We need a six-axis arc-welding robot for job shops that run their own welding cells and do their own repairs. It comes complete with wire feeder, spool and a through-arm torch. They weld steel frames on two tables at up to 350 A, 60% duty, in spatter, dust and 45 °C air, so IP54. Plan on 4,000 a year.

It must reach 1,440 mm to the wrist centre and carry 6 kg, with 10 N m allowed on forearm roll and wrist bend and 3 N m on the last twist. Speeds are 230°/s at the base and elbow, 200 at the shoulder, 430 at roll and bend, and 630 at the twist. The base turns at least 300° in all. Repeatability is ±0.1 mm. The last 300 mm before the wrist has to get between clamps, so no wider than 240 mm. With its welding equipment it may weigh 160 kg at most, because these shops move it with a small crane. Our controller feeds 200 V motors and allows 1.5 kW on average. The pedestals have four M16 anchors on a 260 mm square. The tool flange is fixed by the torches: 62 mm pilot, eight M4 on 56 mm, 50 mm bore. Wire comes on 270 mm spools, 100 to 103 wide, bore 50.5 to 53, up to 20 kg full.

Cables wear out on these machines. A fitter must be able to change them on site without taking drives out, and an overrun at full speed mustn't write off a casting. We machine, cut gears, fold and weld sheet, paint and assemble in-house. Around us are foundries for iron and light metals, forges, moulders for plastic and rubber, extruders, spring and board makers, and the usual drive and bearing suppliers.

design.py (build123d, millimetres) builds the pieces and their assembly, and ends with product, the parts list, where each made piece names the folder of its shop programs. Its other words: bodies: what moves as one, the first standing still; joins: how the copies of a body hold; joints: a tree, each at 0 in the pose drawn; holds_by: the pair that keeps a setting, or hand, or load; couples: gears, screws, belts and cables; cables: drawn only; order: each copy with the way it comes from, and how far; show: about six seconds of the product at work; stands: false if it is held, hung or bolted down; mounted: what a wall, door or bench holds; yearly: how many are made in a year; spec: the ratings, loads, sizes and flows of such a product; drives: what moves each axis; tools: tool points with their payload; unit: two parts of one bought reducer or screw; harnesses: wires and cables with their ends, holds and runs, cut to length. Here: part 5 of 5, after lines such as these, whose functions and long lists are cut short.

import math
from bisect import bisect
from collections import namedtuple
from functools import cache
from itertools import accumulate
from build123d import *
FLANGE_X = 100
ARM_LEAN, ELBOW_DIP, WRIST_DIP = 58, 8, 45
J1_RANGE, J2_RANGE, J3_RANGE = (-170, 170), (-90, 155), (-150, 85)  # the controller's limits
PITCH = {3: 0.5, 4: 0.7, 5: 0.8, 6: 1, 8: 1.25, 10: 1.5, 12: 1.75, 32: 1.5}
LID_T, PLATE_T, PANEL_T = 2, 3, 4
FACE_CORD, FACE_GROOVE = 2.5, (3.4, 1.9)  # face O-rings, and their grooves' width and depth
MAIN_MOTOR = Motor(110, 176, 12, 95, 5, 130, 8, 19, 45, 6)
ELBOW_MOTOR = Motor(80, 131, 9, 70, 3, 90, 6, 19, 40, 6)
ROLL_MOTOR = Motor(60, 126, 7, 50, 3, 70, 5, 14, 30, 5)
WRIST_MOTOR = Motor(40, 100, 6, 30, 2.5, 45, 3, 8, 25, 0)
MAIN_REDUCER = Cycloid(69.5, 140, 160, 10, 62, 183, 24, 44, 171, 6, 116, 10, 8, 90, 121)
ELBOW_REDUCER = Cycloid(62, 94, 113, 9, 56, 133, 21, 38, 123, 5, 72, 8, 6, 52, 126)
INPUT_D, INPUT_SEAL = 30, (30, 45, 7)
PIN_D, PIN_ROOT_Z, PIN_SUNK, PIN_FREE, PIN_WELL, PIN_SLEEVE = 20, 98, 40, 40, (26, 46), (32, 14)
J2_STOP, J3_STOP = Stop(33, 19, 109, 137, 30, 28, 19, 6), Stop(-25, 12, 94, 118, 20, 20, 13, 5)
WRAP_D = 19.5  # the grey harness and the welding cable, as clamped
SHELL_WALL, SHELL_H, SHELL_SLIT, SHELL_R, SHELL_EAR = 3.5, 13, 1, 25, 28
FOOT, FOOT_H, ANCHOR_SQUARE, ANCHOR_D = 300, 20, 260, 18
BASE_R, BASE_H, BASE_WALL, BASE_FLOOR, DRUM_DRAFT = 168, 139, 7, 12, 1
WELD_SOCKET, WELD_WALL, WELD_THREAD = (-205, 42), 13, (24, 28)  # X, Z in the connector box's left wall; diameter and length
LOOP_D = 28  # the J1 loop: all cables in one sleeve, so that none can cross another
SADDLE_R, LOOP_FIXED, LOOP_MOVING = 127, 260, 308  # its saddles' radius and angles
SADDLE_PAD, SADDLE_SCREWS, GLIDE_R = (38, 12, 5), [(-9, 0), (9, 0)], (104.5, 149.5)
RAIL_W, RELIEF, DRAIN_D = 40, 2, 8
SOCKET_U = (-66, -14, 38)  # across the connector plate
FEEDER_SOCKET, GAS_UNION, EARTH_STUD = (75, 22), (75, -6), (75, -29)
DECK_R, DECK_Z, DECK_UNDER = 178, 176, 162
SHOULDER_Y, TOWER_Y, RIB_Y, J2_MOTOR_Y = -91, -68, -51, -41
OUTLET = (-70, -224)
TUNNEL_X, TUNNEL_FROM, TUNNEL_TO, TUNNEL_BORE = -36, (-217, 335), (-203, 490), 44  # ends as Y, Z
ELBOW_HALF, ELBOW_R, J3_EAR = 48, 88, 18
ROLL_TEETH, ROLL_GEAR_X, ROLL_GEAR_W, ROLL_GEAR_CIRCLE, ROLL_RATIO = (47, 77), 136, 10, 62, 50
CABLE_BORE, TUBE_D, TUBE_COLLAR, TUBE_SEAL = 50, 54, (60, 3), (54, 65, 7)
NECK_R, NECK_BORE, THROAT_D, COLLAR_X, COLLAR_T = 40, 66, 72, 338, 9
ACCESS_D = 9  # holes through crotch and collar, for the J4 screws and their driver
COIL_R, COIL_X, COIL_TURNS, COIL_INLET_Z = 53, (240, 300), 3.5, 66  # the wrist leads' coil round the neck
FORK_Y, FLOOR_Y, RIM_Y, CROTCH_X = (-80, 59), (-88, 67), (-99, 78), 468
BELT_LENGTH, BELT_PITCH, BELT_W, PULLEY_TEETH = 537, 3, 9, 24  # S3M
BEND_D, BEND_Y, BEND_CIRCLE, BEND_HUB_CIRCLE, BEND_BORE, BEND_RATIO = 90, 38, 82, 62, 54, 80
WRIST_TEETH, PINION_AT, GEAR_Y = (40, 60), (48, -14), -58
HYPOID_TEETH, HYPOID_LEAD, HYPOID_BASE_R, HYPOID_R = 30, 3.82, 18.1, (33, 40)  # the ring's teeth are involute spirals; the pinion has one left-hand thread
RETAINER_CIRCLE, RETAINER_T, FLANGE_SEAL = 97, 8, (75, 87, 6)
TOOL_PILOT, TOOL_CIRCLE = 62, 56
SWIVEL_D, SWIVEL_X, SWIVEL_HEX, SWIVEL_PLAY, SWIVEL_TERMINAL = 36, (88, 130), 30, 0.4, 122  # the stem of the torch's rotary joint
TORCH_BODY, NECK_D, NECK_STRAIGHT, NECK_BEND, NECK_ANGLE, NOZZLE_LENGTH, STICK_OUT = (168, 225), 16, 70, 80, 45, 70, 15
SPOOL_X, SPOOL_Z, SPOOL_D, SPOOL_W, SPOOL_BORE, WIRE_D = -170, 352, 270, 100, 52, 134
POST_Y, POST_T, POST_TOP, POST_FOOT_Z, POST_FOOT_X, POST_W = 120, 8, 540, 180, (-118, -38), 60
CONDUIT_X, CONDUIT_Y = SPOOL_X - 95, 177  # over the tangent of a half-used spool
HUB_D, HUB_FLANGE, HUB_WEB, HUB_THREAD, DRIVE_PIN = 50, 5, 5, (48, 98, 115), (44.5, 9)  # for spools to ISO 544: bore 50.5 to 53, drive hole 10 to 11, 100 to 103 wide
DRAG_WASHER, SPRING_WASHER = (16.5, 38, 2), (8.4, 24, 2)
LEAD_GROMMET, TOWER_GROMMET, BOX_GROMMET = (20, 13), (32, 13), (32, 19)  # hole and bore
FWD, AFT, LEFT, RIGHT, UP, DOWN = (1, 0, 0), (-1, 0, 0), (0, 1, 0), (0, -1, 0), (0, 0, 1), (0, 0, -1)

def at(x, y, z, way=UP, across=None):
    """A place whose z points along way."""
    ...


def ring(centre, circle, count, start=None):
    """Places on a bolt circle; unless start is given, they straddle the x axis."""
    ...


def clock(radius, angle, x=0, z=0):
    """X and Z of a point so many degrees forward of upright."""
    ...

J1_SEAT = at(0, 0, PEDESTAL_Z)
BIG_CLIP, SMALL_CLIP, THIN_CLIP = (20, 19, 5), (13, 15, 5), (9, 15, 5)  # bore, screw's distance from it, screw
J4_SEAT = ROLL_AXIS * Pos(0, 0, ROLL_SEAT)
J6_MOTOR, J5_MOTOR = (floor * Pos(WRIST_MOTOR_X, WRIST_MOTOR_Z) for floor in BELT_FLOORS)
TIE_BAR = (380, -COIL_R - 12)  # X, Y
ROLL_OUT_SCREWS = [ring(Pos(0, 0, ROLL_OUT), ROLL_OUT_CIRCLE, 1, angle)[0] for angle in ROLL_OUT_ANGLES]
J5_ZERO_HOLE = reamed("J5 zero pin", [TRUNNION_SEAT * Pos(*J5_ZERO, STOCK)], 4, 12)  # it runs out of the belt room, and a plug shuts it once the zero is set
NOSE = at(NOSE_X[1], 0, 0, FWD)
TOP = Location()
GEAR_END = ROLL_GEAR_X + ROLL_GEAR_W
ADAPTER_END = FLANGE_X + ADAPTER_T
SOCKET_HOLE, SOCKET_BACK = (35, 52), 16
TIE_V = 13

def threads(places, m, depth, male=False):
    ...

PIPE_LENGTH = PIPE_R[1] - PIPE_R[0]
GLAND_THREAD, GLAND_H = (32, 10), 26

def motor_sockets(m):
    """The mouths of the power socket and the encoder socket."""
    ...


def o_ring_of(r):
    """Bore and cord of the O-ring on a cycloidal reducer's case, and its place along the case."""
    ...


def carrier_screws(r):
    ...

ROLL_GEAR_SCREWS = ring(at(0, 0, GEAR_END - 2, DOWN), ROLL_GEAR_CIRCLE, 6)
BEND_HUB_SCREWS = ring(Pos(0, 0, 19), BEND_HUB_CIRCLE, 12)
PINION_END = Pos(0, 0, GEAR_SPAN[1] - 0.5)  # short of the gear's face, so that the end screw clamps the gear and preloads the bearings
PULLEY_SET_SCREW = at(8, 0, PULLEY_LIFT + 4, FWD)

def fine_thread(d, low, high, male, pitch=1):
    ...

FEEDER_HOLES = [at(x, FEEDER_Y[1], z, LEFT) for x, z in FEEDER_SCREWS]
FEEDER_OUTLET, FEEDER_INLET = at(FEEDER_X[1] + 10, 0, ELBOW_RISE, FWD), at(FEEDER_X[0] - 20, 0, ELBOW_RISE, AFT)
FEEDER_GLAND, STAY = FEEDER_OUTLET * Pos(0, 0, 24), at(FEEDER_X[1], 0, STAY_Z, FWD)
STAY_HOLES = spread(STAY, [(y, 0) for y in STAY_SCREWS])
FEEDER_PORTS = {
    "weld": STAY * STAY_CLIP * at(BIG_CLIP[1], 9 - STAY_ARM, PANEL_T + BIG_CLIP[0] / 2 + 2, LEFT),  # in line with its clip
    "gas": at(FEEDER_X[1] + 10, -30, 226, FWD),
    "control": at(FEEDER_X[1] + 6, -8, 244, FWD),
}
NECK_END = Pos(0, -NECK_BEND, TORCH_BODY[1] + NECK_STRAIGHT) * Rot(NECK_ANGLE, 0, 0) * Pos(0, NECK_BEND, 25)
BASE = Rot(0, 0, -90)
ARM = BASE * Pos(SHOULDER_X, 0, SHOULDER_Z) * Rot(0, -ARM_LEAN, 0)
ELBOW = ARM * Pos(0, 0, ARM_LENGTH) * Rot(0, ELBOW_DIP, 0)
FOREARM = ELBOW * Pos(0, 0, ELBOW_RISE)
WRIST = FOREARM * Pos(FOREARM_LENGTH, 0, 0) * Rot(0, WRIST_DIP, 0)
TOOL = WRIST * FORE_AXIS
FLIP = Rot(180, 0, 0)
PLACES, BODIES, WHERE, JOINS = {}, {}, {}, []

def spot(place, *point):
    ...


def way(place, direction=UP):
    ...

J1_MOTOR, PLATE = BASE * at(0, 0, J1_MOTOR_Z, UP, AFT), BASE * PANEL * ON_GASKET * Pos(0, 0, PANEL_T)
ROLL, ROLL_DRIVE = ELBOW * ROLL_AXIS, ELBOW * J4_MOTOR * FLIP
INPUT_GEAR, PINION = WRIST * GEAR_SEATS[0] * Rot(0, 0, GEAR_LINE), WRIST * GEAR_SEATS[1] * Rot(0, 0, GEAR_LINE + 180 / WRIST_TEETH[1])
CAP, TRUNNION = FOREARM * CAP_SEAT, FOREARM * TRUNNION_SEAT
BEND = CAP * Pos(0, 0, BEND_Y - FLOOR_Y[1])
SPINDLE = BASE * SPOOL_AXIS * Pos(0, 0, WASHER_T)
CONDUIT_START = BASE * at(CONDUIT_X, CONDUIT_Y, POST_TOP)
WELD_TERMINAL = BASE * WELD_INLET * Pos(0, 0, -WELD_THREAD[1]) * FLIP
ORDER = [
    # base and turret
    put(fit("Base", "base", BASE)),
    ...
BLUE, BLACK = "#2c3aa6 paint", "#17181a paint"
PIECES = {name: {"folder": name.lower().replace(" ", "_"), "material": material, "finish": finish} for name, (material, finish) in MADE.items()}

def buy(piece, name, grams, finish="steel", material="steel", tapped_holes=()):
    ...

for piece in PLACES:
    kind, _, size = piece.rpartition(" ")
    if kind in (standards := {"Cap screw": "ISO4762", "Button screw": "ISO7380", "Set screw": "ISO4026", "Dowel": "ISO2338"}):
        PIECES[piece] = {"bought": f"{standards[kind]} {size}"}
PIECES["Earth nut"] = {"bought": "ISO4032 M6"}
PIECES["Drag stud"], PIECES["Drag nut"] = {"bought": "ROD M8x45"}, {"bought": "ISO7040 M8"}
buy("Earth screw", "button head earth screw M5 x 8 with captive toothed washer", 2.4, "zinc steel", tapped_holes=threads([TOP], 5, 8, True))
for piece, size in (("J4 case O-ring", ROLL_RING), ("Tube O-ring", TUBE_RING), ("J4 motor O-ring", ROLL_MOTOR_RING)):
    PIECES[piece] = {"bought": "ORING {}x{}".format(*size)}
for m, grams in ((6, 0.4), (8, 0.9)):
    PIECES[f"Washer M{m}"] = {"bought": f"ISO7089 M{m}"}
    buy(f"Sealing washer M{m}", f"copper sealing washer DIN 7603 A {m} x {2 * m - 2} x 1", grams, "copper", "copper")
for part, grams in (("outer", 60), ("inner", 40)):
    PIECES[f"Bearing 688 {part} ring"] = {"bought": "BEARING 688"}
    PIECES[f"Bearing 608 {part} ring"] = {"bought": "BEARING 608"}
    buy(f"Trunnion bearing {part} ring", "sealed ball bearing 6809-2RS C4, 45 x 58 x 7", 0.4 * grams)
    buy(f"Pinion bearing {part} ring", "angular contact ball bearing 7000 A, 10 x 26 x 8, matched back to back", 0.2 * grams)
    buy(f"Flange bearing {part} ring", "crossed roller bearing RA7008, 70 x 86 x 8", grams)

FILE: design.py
for kind, m, rating, grams in (("Main", MAIN_MOTOR, "1.5 kW 4.8 N m", 6400), ("Elbow", ELBOW_MOTOR, "750 W 2.4 N m", 2900), ("Roll", ROLL_MOTOR, "400 W 1.27 N m", 1700), ("Wrist", WRIST_MOTOR, "100 W 0.32 N m", 600)):
    name = f"AC servo motor 200 V {rating} with 24 V spring brake and multi-turn absolute encoder" + ", with shaft seal" * (m is ROLL_MOTOR)
    buy(f"{kind} motor frame", name, round(0.16 * grams), BLACK, "aluminium", threads(ring(TOP, m.circle, 4), m.screw, m.flange) if m is WRIST_MOTOR else ())
    buy(f"{kind} motor stator", name, round(0.36 * grams), "copper", "copper")
    buy(f"{kind} motor rotor", name, round(0.21 * grams), tapped_holes=threads([Pos(0, 0, m.shaft_len)], 6, 16) if m.key == 6 else ())
    buy(f"{kind} motor brake", name, round(0.2 * grams), BLACK)
    buy(f"{kind} motor encoder", name, round(0.04 * grams), "black plastic", "PBT-GF30")
    buy(f"{kind} motor bearing", name, round(0.015 * grams))
buy("Roll motor seal", PIECES["Roll motor frame"]["bought"], 2, "black rubber", "rubber FKM")
for kind, r, size, grams in (("Main", MAIN_REDUCER, 60, 8900), ("Elbow", ELBOW_REDUCER, 25, 3800)):
    name = f"two-stage cycloidal reducer RV-{size}N, ratio {r.ratio}, with angular-contact main bearings and output seal"
    buy(f"{kind} reducer case", name, round(0.27 * grams))
    buy(f"{kind} reducer carrier", name, round(0.66 * grams), tapped_holes=threads(carrier_screws(r), r.out_screw, 22))
    buy(f"{kind} reducer bearing", name, round(0.02 * grams), "chrome")
    PIECES[f"{kind} reducer O-ring"] = {"bought": "ORING {}x{}".format(*o_ring_of(r))}
    PIECES[f"{kind} face O-ring"] = {"bought": f"ORING {r.face_ring}x{FACE_CORD}"}
for joint, kind, grams in (("J1", "Main", 190), ("J2", "Main", 310), ("J3", "Elbow", 290)):
    buy(joint + " input gear", PIECES[kind + " reducer case"]["bought"], grams)
ROLL_UNIT = "hollow strain wave reducer size 32, ratio 50, sealed, built to order on a crossed roller bearing 90 x 116 x 13 for 290 N m of tilt"
BEND_UNIT = "flat strain wave reducer SHD-20, ratio 80, sealed, with crossed roller bearing"
HYPOID_UNIT = "hypoid reducer set, lapped pinion and ring gear, 1 and 30 teeth, cut to order"
TORCH_UNIT = "air-cooled robot MIG torch 350 A for endless rotation, with collision switch, and a rotary joint for current, gas and switch"
SPOOL_UNIT = "spool D270 of 1.2 mm welding wire, nearly used up"
HUB_UNIT = "wire spool hub for bore 52, with drive pin and retaining nut"
buy("J4 reducer case", ROLL_UNIT, 1050)
buy("J4 reducer bearing", ROLL_UNIT, 370, "chrome")
buy("J4 reducer output", ROLL_UNIT, 700, tapped_holes=threads(ROLL_OUT_SCREWS, 5, 12))
buy("J4 wave generator", ROLL_UNIT, 400, tapped_holes=threads(ROLL_GEAR_SCREWS, 3, 10))
buy("J5 flexspline", BEND_UNIT, 280)
buy("J5 circular spline", BEND_UNIT, 160, tapped_holes=threads(BEND_HUB_SCREWS, 3, 8))
buy("J5 wave generator", BEND_UNIT, 80)
buy("Hypoid pinion", HYPOID_UNIT, 23, tapped_holes=threads([PINION_END], 5, 11))
buy("Hypoid ring gear", HYPOID_UNIT, 380)
buy("Pulley", "timing pulley S3M, 24 teeth, bore 8", 14, "aluminium", "aluminium", threads([PULLEY_SET_SCREW], 3, 4))
buy("Belt", f"timing belt S3M {BELT_LENGTH} x {BELT_W}", 11, "black rubber", "rubber CR")
buy("End screw", "pan head screw with large head DIN 921 M4 x 8", 2, tapped_holes=threads([TOP], 4, 8, True))
buy("Keeper washer", "large washer DIN 9021 3.2", 0.3)
buy("Gear washer", "large washer DIN 9021 5.3", 1.4)
buy("Pinion shim", "shim ring 10 x 14, picked from 0.05 to 0.3", 0.06)
buy("Ring gear shim", "shim ring 70 x 76, picked from 0.05 to 0.4", 1)
for m, length, grams in ((8, 35, 21), (10, 40, 39)):
    buy(f"Washer screw M{m}x{length}", f"socket head cap screw M{m} x {length}, class 10.9, with captive hardened washer", grams, "blackened steel", tapped_holes=threads([TOP], m, length, True))
for head, standard, m, length, grams in (("cap", "ISO 4762", 4, 10, 1.5), ("button", "ISO 7380", 5, 12, 2.3)):  # sponge gives a screw too little preload to stay tight
    buy(f"Locking {head} screw M{m}x{length}", f"socket {head} head screw {standard} M{m} x {length} with thread lock patch", grams, "blackened steel", tapped_holes=threads([TOP], m, length, True))
buy("Standoff", "blind self-clinching standoff BSO-3.5M3-10", 1.5, "zinc steel", tapped_holes=threads([TOP], 3, 5.5))
buy("Insulating bush", "insulating shoulder bush for M6", 0.5, "black plastic", "PA6-GF30")
buy("Grease pipe", f"grease nipple extension M6 x {PIPE_LENGTH}", 40, "zinc steel", tapped_holes=threads([Pos(0, 0, 2)], 6, 9, True) + threads([Pos(0, 0, PIPE_LENGTH)], 6, 8))
buy("Key 6x25", "parallel key DIN 6885 A 6 x 6 x 25", 7)
buy("Key 5x16", "parallel key DIN 6885 A 5 x 5 x 16", 3)
for piece, size, grams in (("Input seal", INPUT_SEAL, 9), ("Tube seal", TUBE_SEAL, 12), ("Flange seal", FLANGE_SEAL, 15)):
    buy(piece, "radial lip seal {} x {} x {}".format(*size), grams, "black rubber", "rubber NBR")
buy("Grease nipple", "grease nipple DIN 71412 A M6", 3, "brass", "brass", threads([TOP], 6, 5.5, True))
buy("Stop sleeve", "urethane sleeve {} x {} x {}, 95 Shore A".format(PIN_D, *PIN_SLEEVE), 8, "black rubber", "rubber")
for joint, s, grams in (("J2", J2_STOP, 18), ("J3", J3_STOP, 7)):
    buy(joint + " stop pad", f"counterbored urethane block {s.pad} x {s.outer - s.inner} x {s.high}, 70 Shore D", grams, "black rubber", "rubber")
buy("J1 seal", "V-ring seal V-325L", 38, "black rubber", "rubber NBR")
buy("Drain filter", f"felt filter plug for a hole of {DRAIN_D}", 0.2, "grey felt", "felt")
buy("Blanking plug", f"blanking plug for a hole of {ACCESS_D}", 0.7, "black rubber", "rubber NBR")
buy("Zero hole plug", f"blanking plug for a hole of {J5_ZERO_HOLE.size}", 0.2, "black rubber", "rubber NBR")
buy("Terminal boot", "insulating boot for a 70 mm2 welding terminal", 8, "black rubber", "silicone")
buy("Cable gland", "cable gland M32 x 1.5 with strain relief, for 18 to 25 mm", 22, "black plastic", "PA6", fine_thread(GLAND_THREAD[0], -GLAND_THREAD[1], 0, True, PITCH[32]))
buy("Harness grommet", f"split sleeve grommet {TUNNEL_BORE} x {WRAP_D}", 19, "black rubber", "rubber NBR")
for piece, size, grams in (("Welding cable clip", BIG_CLIP, 8), ("Lead clip", SMALL_CLIP, 7), ("Thin lead clip", THIN_CLIP, 6)):
    buy(piece, f"rubber-lined cable clip DIN 3016, {size[0]} mm", grams, "zinc steel")
for piece, size, grams in (("Tower", TOWER_GROMMET, 8), ("Coil", LEAD_GROMMET, 4), ("Lead", LEAD_GROMMET, 4), ("Box", BOX_GROMMET, 7)):
    buy(piece + " grommet", "split cable grommet {} x {}".format(*size), grams, "black rubber", "rubber NBR")
buy("Throat grommet", f"open grommet {THROAT_D} x {CABLE_BORE}", 36, "black rubber", "rubber NBR")
buy("Signal socket", "heavy-duty bulkhead socket size 6 B, insert 55 DDD: 55 crimp contacts and earth, 10 A 250 V", 165, "grey paint", "aluminium")
buy("Harness socket", "heavy-duty bulkhead socket size 6 B, insert 24 DD: 24 crimp contacts and earth, 10 A 250 V", 160, "grey paint", "aluminium")
buy("Main power socket", "heavy-duty bulkhead socket size 6 B, insert 10 EE: 10 crimp contacts and earth, 16 A 500 V", 160, "grey paint", "aluminium")

buy("Welding socket", "insulated welding panel socket 50-70, 400 A", 110, "black plastic", "brass", fine_thread(WELD_THREAD[0], -WELD_THREAD[1], 0, True))
buy("Gas union", "push-in bulkhead union for 8 mm hose", 20, "brass", "brass", fine_thread(12, -16, 0, True))
buy("Feeder socket", "panel socket M17, 8 poles, 7 A", 30, "chrome", "brass", fine_thread(20, -12, 0, True))
buy("Conduit coupling", "insulating quick coupling for wire conduit, with inlet funnel", 22, "black plastic", "PA6-GF30", fine_thread(12, -13, 0, True))
for m in (12, 20, 24):
    buy(f"Panel nut M{m}", f"panel nut M{m} x 1", m // 2, "brass", "brass", fine_thread(m, 0, 4, False))
buy("Wire feeder", "four-roll robot wire feeder 24 V 80 W with gas valve", 3800, BLACK, "aluminium", threads(FEEDER_HOLES, 6, 12) + threads(STAY_HOLES, 5, 10) + threads([FEEDER_GLAND], GLAND_THREAD[0], 14))
buy("Torch mount", TORCH_UNIT, 650, "aluminium", "aluminium")
buy("Torch swivel", TORCH_UNIT, 120, "black plastic", "PA6-GF30")
buy("Torch body", TORCH_UNIT, 260, "black plastic", "PA6-GF30")
buy("Torch neck", TORCH_UNIT, 220, "chrome", "brass")
buy("Gas nozzle", TORCH_UNIT, 90, "copper", "copper")
buy("Contact tip", TORCH_UNIT, 30, "copper", "copper")
buy("Spool", SPOOL_UNIT, 700, "black plastic", "PS")
buy("Welding wire", SPOOL_UNIT, 1800, "copper")
buy("Earth washer M6", "toothed lock washer DIN 6797 A for M6", 0.3, "zinc steel")
buy("Spool hub", HUB_UNIT, 130, "black plastic", "PA6-GF30", fine_thread(*HUB_THREAD, True, 2))
buy("Hub nut", HUB_UNIT, 22, "black plastic", "PA6-GF30", fine_thread(HUB_THREAD[0], 0, 7, False, 2))
buy("Drag washer", "fibre friction washer {} x {} x {}".format(*DRAG_WASHER), 2.5, "#4a2c1c plastic", "phenolic laminate")
buy("Large washer M8", "large washer DIN 9021 8.4", 6, "zinc steel")


# ================================================================ wiring
# The controller and the welding source stand in cabinets of their own; their circuits end at the base's connector box.
#   200 V three-phase from one servo amplifier an axis, U V W and earth to each motor:
#     J1 and J2, 8.2 A rated, on the main socket's 16 A contacts; J3 to J6, 4, 2.5, 1.1 and 1.1 A, on the arm socket's 10 A contacts
#   24 V, 3 A from the controller's six brake relays: the same two sockets, a pair to each spring brake
#   5 V, 0.9 A from the controller's encoder inputs: signal socket, a screened cable of two twisted pairs to each encoder;
#     each screen has a contact of its own in every plug, from the encoder's case to the controller's earth
#   3.6 V, 0.2 mA from the battery board, fused at 125 mA a cell: a pair to each encoder
#   24 V, 3.5 A from the welding source: feeder socket, a pair each for feed motor, tacho, gas valve and the torch's collision switch
#   shielding gas: gas union, a hose to the feeder, then the torch cable
# The welding current, 350 A at 60% duty: socket in the base, 7 x 10 mm2 through the J1 loop and up the arm to the feeder, then the torch cable.
# Breakers and each motor's overload trip are in the cabinet. Spool, conduit, feeder and torch are insulated from the arm.
# Bonding straps lead the earth across J1 to J4; the wrist holds nothing live.
# The stop buttons are on cabinet and pendant: they open the amplifiers' contactor and drop the brake relays.
MOTORS = [  # copy, type, power plug, encoder plug, mm2, the cable's diameter (0: single wires), motor and brake amps
    ("Main motor {}-1", MAIN_MOTOR, "M17 6", "M12 8", 1.5, 0, 8.2, 0.8),
    ("Main motor {}-2", MAIN_MOTOR, "M17 6", "M12 8", 1.5, 0, 8.2, 0.8),
    ("Elbow motor {}-1", ELBOW_MOTOR, "M17 6", "M12 8", 0.5, 0, 4, 0.4),
    ("Roll motor {}-1", ROLL_MOTOR, "M17 6", "M12 8", 0.34, 5.8, 2.5, 0.4),
    ("Wrist motor {}-1", WRIST_MOTOR, "Micro-Fit 2x3", "JST PHD 2x4", 0.25, 5.6, 1.1, 0.3),
    ("Wrist motor {}-2", WRIST_MOTOR, "Micro-Fit 2x3", "JST PHD 2x4", 0.25, 5.6, 1.1, 0.3),
]
STRAP, WRAP = "2.5 mm2 flex PTFE green-yellow", "grey braid"
LOOP_BEND = 452  # the angle at which the J1 loop turns back


def cable(kind, d, source, target, *cores):
    """Source and target are (end, first pin); each core is (net, colour, amps)."""
    pinned = [[net, str(source[1] + k), str(target[1] + k), colour, amps] for k, (net, colour, amps) in enumerate(cores)]
    return {"kind": kind + " robot cable", "d": d, "from": source[0], "to": target[0], "cores": pinned}


def power_cores(axis):
    *_, amps, brake = MOTORS[axis - 1]
    return [(f"J{axis} U", "red", amps), (f"J{axis} V", "white", amps), (f"J{axis} W", "blue", amps), (f"J{axis} BRAKE+", "orange", brake), (f"J{axis} BRAKE-", "brown", brake), ("PE", "green-yellow", 0)]


def power_cable(axis, source, target):
    size, d = MOTORS[axis - 1][4:6]
    return cable(f"6x{size}", d, source, target, *power_cores(axis))


def encoder_cable(axis, source, target):
    return cable("2x2x0.14 screened twisted-pair", 4, source, target, (f"J{axis} 5V", "red", 0.15), (f"J{axis} 0V", "black", 0.15), (f"J{axis} DATA+", "blue", 0.02), (f"J{axis} DATA-", "white", 0.02), (f"J{axis} SCREEN", "bare", 0))


def welding_strands(source, target):
    """70 mm2 as seven silicone-insulated strands that slide on each other, crimped into one pin at each end."""
    return [{"kind": "torsion welding robot cable", "d": 5.6, "from": source, "to": target, "amps": 39} for _ in range(7)]


def battery_pair(axis, source, target):
    return [[net, f"{source[0]}.{source[1] + k}", f"{target[0]}.{target[1] + k}", "AWG26 flex PTFE " + colour, 0.001] for k, (net, colour) in enumerate(((f"BAT{axis}", "violet"), ("BAT0V", "grey")))]


def end(copy, by, place, **more):
    return {"on": copy, "by": by, "at": spot(place), "out": way(place), "row": way(place, FWD), **more}


def motor_ends(axis, power_exit, encoder_exit):
    """A motor's two plugs; one with an exit is angled."""
    copy, m, *plugs = MOTORS[axis - 1][:4]
    ends = {}
    for name, part, plug, mouth, toward in zip("me", ("encoder" if m is WRIST_MOTOR else "brake", "encoder"), plugs, motor_sockets(m), (power_exit, encoder_exit)):
        ends[f"{name}{axis}"] = plug = end(copy.format(part), plug, WHERE[copy.format("frame")] * mouth, keyed="lead length")
        if toward:
            plug |= {"exit": toward, "row": list(Vector(plug["out"]).cross(Vector(toward)))}
    return ends


def lug(number, toward, **more):
    screw = WHERE[f"Earth screw-{number}"]
    return {"on": f"Earth screw-{number}", "by": "ring M5", "at": spot(screw), "out": toward, "row": way(screw), **more}


def breakout(frame, point, along):
    return {"at": spot(frame, *point), "along": way(frame, tuple(Vector(along).normalized()))}


def clipped(copy, size=SMALL_CLIP):
    return breakout(WHERE[copy], (size[1], 0, size[0] / 2 + 2), LEFT) | {"by": copy}


def gripped(copy, z=0):
    return breakout(WHERE[copy], (0, 0, z), UP) | {"by": copy}


def clamped(number, name):
    """In the neck of a grommet that a harness clamp squeezes."""
    copy = f"Harness grommet-{number}"
    return breakout(WHERE[copy], (0, 0, SHELL_H - 3), UP) | {"by": copy, "after": f"@{name} clamp"}


def saddled(copy, side):
    """A tie on a saddle's finger."""
    return breakout(WHERE[copy], (0, side * TIE_V, LID_T + LOOP_D / 2), (-side * TIE_V, SADDLE_R, 0)) | {"tie": copy}


def led(frame, *points):
    return [spot(frame, *point) for point in points]


def j1_loop():
    """Out along the floor, up in a half circle, and back under the turret's deck."""
    lane, low, high = GLIDE_R[1] - LOOP_D / 2, BASE_FLOOR + PLATE_T + LOOP_D / 2 + 1, DECK_UNDER - LOOP_D / 2 - 1
    r = (high - low) / 2
    sweep = math.degrees(r / lane)
    turn = round(LOOP_BEND - sweep)
    half_circle = [clock(1, angle) for angle in range(180, -1, -45)]
    stations = [(angle, low) for angle in range(LOOP_FIXED + 32, turn - 10, 24)] + [(turn + sweep * u, low + r + r * v) for u, v in half_circle] + [(angle, high) for angle in range(turn - 24, LOOP_MOVING + 15, -24)]
    return [spot(BASE * Rot(0, 0, angle), lane, 0, z) for angle, z in stations]


def j4_coil():
    steps = round(8 * COIL_TURNS)
    return [spot(FOREARM * Rot(45 * k, 0, 0), COIL_X[0] + (COIL_X[1] - COIL_X[0]) * k / steps, -COIL_R, 0) for k in range(steps)]


def covered(cover, *via):
    return {"via": list(via), "cover": cover}


def behind_plate(u, v, depth):
    return PLATE * Pos(u, v, -depth) * FLIP


WRIST_PLUGS = {"wrist power": ELBOW * at(191, -140, 170, RIGHT, UP), "wrist signal": ELBOW * at(191, -140, 198, RIGHT, UP)}  # in the elbow's cable box
ENDS = {
    "gas in": end("Gas union-1", "fitting", behind_plate(*GAS_UNION, 16), after="@connector plate"),  # pushed home through the battery hatch
    "signal": end("Connector plate-1", "heavy-duty 56", behind_plate(SOCKET_U[0], 0, SOCKET_BACK), drawn="Signal socket-1"),
    "main": end("Connector plate-1", "heavy-duty 11", behind_plate(SOCKET_U[1], 0, SOCKET_BACK), drawn="Main power socket-1"),
    "arm": end("Connector plate-1", "heavy-duty 25", behind_plate(SOCKET_U[2], 0, SOCKET_BACK), drawn="Harness socket-1"),
    "battery": {"board": "Battery board-1", "ref": "J1"},
    "earth": end("Cap screw M6x16-1", "ring M6", behind_plate(*EARTH_STUD, PANEL_T) * Rot(0, -90, 0), row=way(PLATE, DOWN)),
    "control in": end("Feeder socket-1", "solder", behind_plate(*FEEDER_SOCKET, 12), pitch=1.6),
    "weld in": end("Welding socket-1", "screw", WELD_TERMINAL, amps=400, pitch=2),
    "weld": end("Wire feeder-1", "screw", ELBOW * FEEDER_PORTS["weld"], amps=400, pitch=2),
    "gas": end("Wire feeder-1", "fitting", ELBOW * FEEDER_PORTS["gas"]),
    "control": end("Wire feeder-1", "M17 8", ELBOW * FEEDER_PORTS["control"], exit=way(ELBOW, RIGHT), row=way(ELBOW)),
    "base bond": lug(2, way(BASE, LEFT)),
    "base strap": lug(1, way(BASE, FWD)),
    "turret bond": lug(3, way(BASE, AFT)),
    "turret strap": lug(4, way(BASE, RIGHT)),
    "arm bond": lug(5, way(ARM, AFT)),
    "arm strap": lug(6, way(ARM, AFT)),
    "elbow bond": lug(7, way(ELBOW, DOWN)),
    **{name: end("Elbow housing-1", plug, WRIST_PLUGS[name], mates="Forearm." + name) for name, plug in zip(WRIST_PLUGS, ("Mini-Fit 2x6", "Micro-Fit 2x7"))},
    **motor_ends(1, DOWN, DOWN), **motor_ends(2, DOWN, None), **motor_ends(3, way(ELBOW), None), **motor_ends(4, way(ELBOW, FWD), None),
}
WIRES = [["PE", a, b, STRAP] for a, b in (("arm.25", "earth.1"), ("signal.56", "base bond.1"), ("base strap.1", "turret bond.1"), ("turret strap.1", "arm bond.1"), ("arm strap.1", "elbow bond.1"))]
FEEDER_WIRES = [  # net, mm2, colour, amps
    ("FEED+", 0.5, "red", 3.3), ("FEED-", 0.5, "blue", 3.3), ("GAS+", 0.25, "green", 0.2), ("GAS-", 0.25, "yellow", 0.2),
    ("TACHO A", 0.25, "white", 0.02), ("TACHO B", 0.25, "brown", 0.02), ("CRASH 1", 0.25, "grey", 0.02), ("CRASH 2", 0.25, "pink", 0.02),
]
WIRES += [[net, f"control in.{k}", f"control.{k}", f"{size} mm2 flex PTFE {colour}", amps] for k, (net, size, colour, amps) in enumerate(FEEDER_WIRES, 1)]
LINES = [{"kind": "black PA hose 8x5", "d": 8, "from": "gas in", "to": "gas"}, *welding_strands("weld in", "weld")]  # flexible PA12 bears the welding cable's heat in their common sleeve
WRIST_WIRES, WRIST_LINES = [["PE", "elbow strap.1", "forearm bond.1", STRAP]], []
for axis in range(1, 7):
    power, encoder = (f"m{axis}", 1), (f"e{axis}", 1)
    if axis > 4:
        plugged = [(name, 1 + pins * (axis - 5)) for name, pins in zip(WRIST_PLUGS, (6, 7))]
        WRIST_LINES += [power_cable(axis, plugged[0], power), encoder_cable(axis, plugged[1], encoder)]
        WRIST_WIRES += battery_pair(axis, (plugged[1][0], plugged[1][1] + 5), (encoder[0], 6))
        power, encoder = plugged
    size, jacket = MOTORS[axis - 1][4:6]
    if jacket:
        LINES.append(power_cable(axis, ("arm", 6 * axis - 17), power))
    else:  # the earths of J1 and J2 share the main socket's earth terminal, in a twin ferrule
        for k, (net, colour, amps) in enumerate(power_cores(axis), 1):
            pin = f"arm.{k}" if axis == 3 else f"main.{11 if net == 'PE' else 5 * axis - 5 + k}"
            WIRES.append([net, pin, f"m{axis}.{k}", f"{0.34 if 'BRAKE' in net else size} mm2 flex PTFE 600 V {colour}", amps])
    LINES.append(encoder_cable(axis, ("signal", 5 * axis - 4), encoder))
    WIRES += battery_pair(axis, ("battery", 2 * axis - 1), (encoder[0], encoder[1] + 5))

HOLDS = {
    "box": breakout(BASE, (-198, 4, 42), (1, -0.8, -0.25)),
    "strap": breakout(BASE, (-174, -48, 44), (1, -0.2, -0.1)),
    "entry": saddled("Loop saddle-1", -1),
    "fixed": saddled("Loop saddle-1", 1),
    "moving": saddled("Loop saddle-2", -1),
    "exit": saddled("Loop saddle-2", 1),
    "weld outlet": clamped(5, "welding"),
    **{name: clipped(f"Welding cable clip-{k}", BIG_CLIP) for k, name in enumerate(("low", "high", "stay"), 1)},
    "duct": breakout(BASE, (-42, -134, 194), (-0.6, -0.4, 0.7)),
    "riser": breakout(BASE, (*OUTLET, 246), UP),
    "roof": clamped(1, "duct"),
    **{name: clamped(number, name) for number, name in enumerate(("tunnel in", "tunnel out", "spout"), 2)},
    "cable box": breakout(ELBOW, (138, -181, 149), (0.74, 0.15, 0.67)),
    "tower": gripped("Tower grommet-1") | {"after": "Tower grommet-1"},
    "J1 fork": breakout(BASE, (-98, -24, 224), LEFT),
    "post": clipped("Lead clip-2"),
    "J2 fork": breakout(BASE, (-28, 102, 250), (1, 0, 0.4)),
    "outlet": gripped("Box grommet-1") | {"after": "Box grommet-1"},
    "fan": breakout(ELBOW, (72, -123, 202), (-1, 0.3, 0)),
    "barrel": clipped("Lead clip-1"),
    "J4 fork": breakout(ELBOW, (92, 56, 222), (-0.1, 0.5, -0.85)),
    "web high": clipped("Thin lead clip-2", THIN_CLIP),
    "web low": clipped("Thin lead clip-1", THIN_CLIP),
}
RUNS = [
    ["signal", 128, "box"], ["battery", 155, *led(BASE, (-232, 70, 88), (-232, 44, 66)), "box"], ["base bond", 135, "signal"],
    ["main", 146, *led(BASE, (-232, -16, 58)), "strap"], ["arm", 128, "strap"], ["base strap", 66, "strap"], ["earth", 58, "arm"],
    ["gas in", 112, "strap"], ["control in", 146, "strap"],
    covered("sleeve", "strap", 162, "entry", 26.2, "fixed", 856, *j1_loop(), "moving", 26.2, "exit", 133, "duct"),
    covered("sleeve", "box", 218, *led(BASE, (-130, -52, 32)), "entry"),
    covered("sleeve", "weld in", 316, *led(BASE, (-203, 20, 24), (-186, -36, 26), (-140, -72, 30)), "entry"),
    covered("sleeve", "exit", 248, *led(BASE, (4, -132, 164), (-28, -162, 212)), "weld outlet", 760, *led(BASE, (-10, -370, 225), (60, -450, 330), (50, -410, 480), (-60, -280, 570)), "low", 116.5, "high"),
    covered("sleeve", "high", 535, *led(ARM, (-92, -258, 580), (-108, -240, 726), (-28, -172, 822)), "stay", 41, "weld"),
    ["turret bond", 60, "duct"], ["turret strap", 75, "riser"],
    ["duct", 120, *led(BASE, (-64, -185, 206)), "riser"],
    covered(WRAP, "riser", 26, "roof", 711, *led(BASE, (-62, -235, 345), (0, -330, 385), (50, -360, 450), (-20, -275, 505), (-95, -226, 558)), "tunnel in"),
    covered(WRAP, "tunnel in", 185, "tunnel out"),
    covered(WRAP, "tunnel out", 474, *led(ARM, (-48, -208, 580), (-66, -222, 676), (-10, -222, 726), (64, -194, 702)), "spout"),
    ["arm bond", 176, *led(ARM, (-76, -248, 362), (-76, -236, 316), (-60, -226, 294), (-44, -220, 302)), "tunnel in"],
    ["arm strap", 180, *led(ARM, (-76, -242, 464), (-76, -222, 510), (-60, -207, 532), (-44, -202, 524)), "tunnel out"],
    ["elbow bond", 75, "fan"],
    ["spout", 51, "cable box", 115, *led(ELBOW, (160, -160, 178), (146, -132, 198)), "outlet"],
    ["cable box", 76, "wrist power"], ["cable box", 94, "wrist signal"],
    covered("sleeve", "outlet", 42.2, "fan"),
    covered("sleeve", "duct", 125, *led(BASE, (-68, -142, 214), (-84, -115, 218)), "tower"),
    covered("spiral", "tower", 48, "J1 fork", 170, *led(BASE, (-124, 60, 236), (-116, 100, 241)), "post", 62, "J2 fork"),
    ["fan", 139, *led(ELBOW, (40, -60, 222)), "gas"],
    covered("sleeve", "fan", 135, "control"),
    *[covered("sleeve", *via) for via in (
        ["J1 fork", 100, "m1"],
        ["J2 fork", 120, "e1"],
        ["J2 fork", 240, *led(BASE, (40, 92, 310)), "m2"],
        ["J2 fork", 250, *led(BASE, (60, 116, 272), (138, 122, 300)), "e2"],
        ["fan", 165, *led(ELBOW, (62, -90, 236), (96, -45, 253)), "barrel", 72, "J4 fork", 185, *led(ELBOW, (108, 82, 165), (160, 72, 116)), "web high", 74, "web low"],
        ["J4 fork", 104, "m4"],
        ["web low", 326, *led(ELBOW, (62, 100, 36), (32, 152, 92), (6, 168, 160), (0, 130, 196)), "e4"],
        ["web low", 245, *led(ELBOW, (55, 78, 42), (10, 89, 72), (-60, 89, 70)), "m3"],
        ["web low", 260, *led(ELBOW, (60, 60, -20), (25, 58, -85), (0, 85, -120), (0, 114, -104)), "e3"],
    )],
]
HARNESSES = [
    {"name": "Arm", "after": "Welding cable clip-3", "ends": ENDS, "holds": HOLDS, "runs": RUNS, "wires": WIRES, "cables": LINES},
    {
        "name": "Forearm",
        "after": "Lead grommet-2",
        "ends": {
            **{name: end("Elbow housing-1", ENDS[name]["by"], place * FLIP, mates="Arm." + name) for name, place in WRIST_PLUGS.items()},
            "elbow strap": lug(8, way(ELBOW, FWD)),
            "forearm bond": lug(9, way(FOREARM), after="Earth screw-9"),
            **motor_ends(5, *[way(ELBOW, FWD)] * 2), **motor_ends(6, *[way(ELBOW, FWD)] * 2),
        },
        "holds": {
            "box top": gripped("Lead grommet-1"),
            "inlet": gripped("Lead grommet-2"),
            "neck": clipped("Lead clip-3"),
            "motor room": gripped("Coil grommet-1"),
            "bar": breakout(FOREARM, (TIE_BAR[0], TIE_BAR[1] + 10.5, 0), FWD) | {"tie": "Forearm-1"},
            "wrist fork": breakout(FOREARM, (TIE_BAR[0] + 28, TIE_BAR[1] + 12, 0), FWD),
        },
        "runs": [
            ["wrist power", 100, "box top"], ["wrist signal", 78, "box top"], ["elbow strap", 142, "box top"], ["forearm bond", 46, "neck"],
            covered("sleeve", "box top", 180, *led(FOREARM, (170, -97, 96), (200, -78, 116), (230, -59, 100)), "inlet"),
            covered("sleeve", "inlet", 1234, *j4_coil(), "neck"),  # a clock spring: J4 winds it 0.4 of a turn tighter or looser, and the bore stays the torch cable's
            covered("sleeve", "neck", 172, *led(FOREARM, (300, 38, 38), (300, 0, 54), (302, -36, 40), (314, -52, 12)), "motor room"),
            ["motor room", 41.2, "bar", 28.1, "wrist fork"],
            ["wrist fork", 105, *led(FOREARM, (446, -50, -30)), "m5"],
            ["wrist fork", 82, *led(FOREARM, (440, -46, -20)), "e5"],
            ["wrist fork", 145, *led(FOREARM, (444, -42, 24), (452, -18, 42)), "m6"],
            ["wrist fork", 130, *led(FOREARM, (438, -40, 18), (446, -18, 34)), "e6"],
        ],
        "wires": WRIST_WIRES,
        "cables": WRIST_LINES,
    },
    {
        "name": "Torch",  # one coaxial cable, listed by its strands; the torch's swivel stays with the wrist, so only J4 twists it
        "after": "Duct lid-1",
        "ends": {"feeder": end("Wire feeder-1", "screw", ELBOW * FEEDER_OUTLET, amps=400, pitch=2), "torch": end("Torch swivel-1", "screw", TOOL * Pos(0, 0, SWIVEL_TERMINAL) * FLIP, amps=400, pitch=2)},
        "holds": {"gland": gripped("Cable gland-1", GLAND_H - 6), "swivel": gripped("Torch swivel-1", SWIVEL_X[0] + 6)},
        "runs": [covered("sleeve", "feeder", 42, "gland", 700, *led(FOREARM, (150, 0, 0), (CROTCH_X, 0, 0), (600, 0, 8)), "swivel", 26, "torch")],
        "wires": [[f"CRASH {k}", f"feeder.{k}", f"torch.{k}", "AWG22 PTFE " + colour, 0.02] for k, colour in ((1, "grey"), (2, "pink"))],
        "cables": [
            {"kind": "black PA hose 7x5", "d": 7, "from": "feeder", "to": "torch"},  # the core tube, for liner and gas
            *welding_strands("feeder", "torch"),  # laid round it
        ],
    },
]


def through(body, frame, *stations):
    return [[body, spot(frame, *point), way(frame, tuple(Vector(along).normalized()))] for point, along in stations]


# The wire's conduit, a Bowden sleeve: up from the spool, down in a slack loop behind the turret, and up to the feeder.
CONDUIT = through("turret", CONDUIT_START, ((0, 0, 32), UP)) + through(
    "turret", BASE, ((-315, 205, 692), (-0.7, 0.5, 0.4)), ((-440, 280, 470), (-0.2, 0, -1)), ((-465, 268, 340), (-0.4, -0.3, -1)),
    ((-525, 186, 238), (-0.6, -0.7, -0.4)), ((-650, 60, 232), (-0.8, -0.5, 0.4)), ((-765, -28, 480), (0, 0, 1)),
) + through("elbow", ELBOW * FEEDER_INLET, ((0, 0, 0), DOWN))
CABLES = [
    {"d": 12, "finish": "black rubber", "through": CONDUIT},
    {"d": 25, "finish": "dark grey rubber", "through": CONDUIT[:2]},  # kink guard
    {"d": 22, "finish": "black rubber", "through": CONDUIT[3:5]},  # wear sleeve
    {"d": 1.2, "finish": "copper", "through": through("turret", BASE, ((SPOOL_X - 66, CONDUIT_Y, SPOOL_Z - 10), (-0.16, 0, 1)), ((CONDUIT_X + 2, CONDUIT_Y, POST_TOP - 22), (-0.16, 0, 1)), ((CONDUIT_X, CONDUIT_Y, POST_TOP), UP))},
]


# ================================================================ the product
def hinge(name, on, moves, place, limits=None):
    return {"name": name, "type": "hinge", "on": on, "moves": moves, "at": spot(place), "axis": way(place)} | ({"range": limits} if limits else {})


def drive(joint, kind, number, rated, peak, speed):
    return {"joint": joint, "by": [f"{kind} motor stator-{number}", f"{kind} motor rotor-{number}"], "rated": rated, "peak": peak, "speed": speed, "brake": True}


product = {
    "name": "Six-axis arc-welding robot, 1,440 mm reach",
    "yearly": 4000,
    "pieces": PIECES,
    "bodies": BODIES,
    "joins": JOINS,
    "joints": [
        hinge("J1", "base", "turret", BASE * J1_SEAT, list(J1_RANGE)),
        hinge("J2", "turret", "lower arm", ARM * at(0, SHOULDER_Y, 0, LEFT), [limit + ARM_LEAN for limit in J2_RANGE]),
        hinge("J3", "lower arm", "elbow", ELBOW * at(0, -ELBOW_HALF, 0, LEFT), [limit - ELBOW_DIP for limit in J3_RANGE]),
        hinge("J4", "elbow", "forearm", ELBOW * J4_SEAT, [-150, 150]),
        hinge("J5", "forearm", "wrist", BEND, [-90 - WRIST_DIP, 135 - WRIST_DIP]),
        hinge("J6", "wrist", "flange", WRIST * NOSE, [-210, 210]),
        hinge("J1 rotor", "turret", "J1 rotor", WHERE["Main motor rotor-1"]),
        hinge("J2 rotor", "turret", "J2 rotor", WHERE["Main motor rotor-2"]),
        hinge("J3 rotor", "elbow", "J3 rotor", WHERE["Elbow motor rotor-1"]),
        hinge("J4 rotor", "elbow", "J4 rotor", ROLL_DRIVE),
        hinge("J4 input", "elbow", "J4 input", ROLL * Pos(0, 0, GEAR_END)),
        hinge("J5 rotor", "forearm", "J5 rotor", FOREARM * J5_MOTOR),
        hinge("J5 input", "forearm", "J5 input", CAP),
        hinge("J6 rotor", "forearm", "J6 rotor", FOREARM * J6_MOTOR),
        hinge("J6 input", "wrist", "J6 input", INPUT_GEAR),
        hinge("J6 pinion", "wrist", "J6 pinion", PINION),
        hinge("spool", "turret", "spool", SPINDLE) | {"holds_by": ["Drag washer-2", "Spool hub-1"]},
    ],
    "couples": [
        {"follows": "J1 rotor", "drive": "J1", "ratio": 1 - MAIN_REDUCER.ratio, "between": ["J1 input gear-1", "Main reducer carrier-1"], "unit": True},
        {"follows": "J2 rotor", "drive": "J2", "ratio": -MAIN_REDUCER.ratio, "between": ["J2 input gear-1", "Main reducer carrier-2"], "unit": True},
        {"follows": "J3 rotor", "drive": "J3", "ratio": ELBOW_REDUCER.ratio, "between": ["J3 input gear-1", "Elbow reducer carrier-1"], "unit": True},
        {"follows": "J4 input", "drive": "J4", "ratio": -ROLL_RATIO, "between": ["J4 wave generator-1", "J4 reducer output-1"], "unit": True},
        {"follows": "J4 rotor", "drive": "J4 input", "ratio": -ROLL_TEETH[1] / ROLL_TEETH[0], "between": ["J4 pinion-1", "J4 gear-1"]},
        {"follows": "J5 input", "drive": "J5", "ratio": -BEND_RATIO, "between": ["J5 wave generator-1", "J5 flexspline-1"], "unit": True},
        {"follows": "J5 rotor", "drive": "J5 input", "between": ["Pulley-3", "Pulley-1"], "belt": "Belt-1"},
        {"follows": "J6 pinion", "drive": "J6", "ratio": -HYPOID_TEETH, "between": ["Hypoid pinion-1", "Hypoid ring gear-1"]},
        {"follows": "J6 input", "drive": "J6 pinion", "ratio": -WRIST_TEETH[1] / WRIST_TEETH[0], "between": ["J6 input shaft-1", "Wrist gear-1"]},
        {"follows": "J6 rotor", "drive": "J6 input", "between": ["Pulley-4", "Pulley-2"], "belt": "Belt-2"},
    ],
    # rated: the motor's torque x ratio x efficiency (0.83 cycloidal, 0.7 strain wave and hypoid; J4 only half of that, the rest left for its sealed reducer's drag); peak: what motor or reducer allows
    "drives": [
        drive("J1", "Main", 1, 480, 1400, 230),
        drive("J2", "Main", 2, 480, 1400, 200),
        drive("J3", "Elbow", 1, 240, 610, 230),
        drive("J4", "Roll", 1, 35, 90, 430),
        drive("J5", "Wrist", 1, 18, 51, 430),
        drive("J6", "Wrist", 2, 10, 20, 630) | {"with": "J5"},
    ],
    "tools": [{"on": "Tool flange-1", "at": spot(TOOL, 0, 0, FLANGE_X), "payload_kg": 6}],
    "harnesses": HARNESSES,
    "cables": CABLES,
    "order": ORDER,
    "show": [
        {"move": {"J1": 35, "J2": 68, "J3": -5, "J4": 20, "J5": -15}, "seconds": 1.6},
        {"move": {"J2": 82, "J3": 2, "J5": -30, "J6": -25}, "seconds": 0.7},
        {"move": {"J1": 8, "J2": 78, "J3": 7, "J4": -20, "J6": 25, "spool": -240}, "seconds": 1.6, "steady": True},
        {"move": {"J1": -30, "J2": 58, "J3": -8, "J4": -50, "J5": 25, "J6": 190}, "seconds": 1.2},
        {"move": {"J1": 0, "J2": 0, "J3": 0, "J4": 0, "J5": 0, "J6": 0}, "seconds": 1.4},
    ],
    "stands": False,
    "mounted": ["Base-1"],
    "spec": {
        "grams": 141000,  # 130 kg, and an estimated 11 kg of welding equipment
        "volts": 200,
        "watts": 1500,  # the mean draw of all six axes
        "ip": 54,  # the packing round the wires in the small grommets and the liner is left out
        "mates": [["Tool flange-1", f"PCD {TOOL_CIRCLE}"], ["Base-1", f"holes {ANCHOR_SQUARE}"]],
        "loads": [
            {"on": "Tool flange-1", "newtons": 180, "way": DOWN},  # the payload at 3 g
            {"on": "Spool spindle-1", "newtons": 200, "way": DOWN},  # a full spool
            {"on": "Wire feeder-1", "newtons": 250, "way": way(ELBOW, LEFT)},  # a hand
        ],
        "flows": [  # hoses join the two stretches; the feeder's valve stands open
            {"of": "shielding gas", "bar": 3, "in": spot(ELBOW * FEEDER_PORTS["gas"], 0, 0, -3), "out": spot(ELBOW * FEEDER_OUTLET, 0, 0, -3), "bore": 2},
            {"of": "shielding gas", "bar": 0.2, "in": spot(TOOL, 0, 0, ADAPTER_END), "out": spot(TOOL * NECK_END, 5, 0, NOZZLE_LENGTH - 5), "bore": 2},
        ],
    },
}
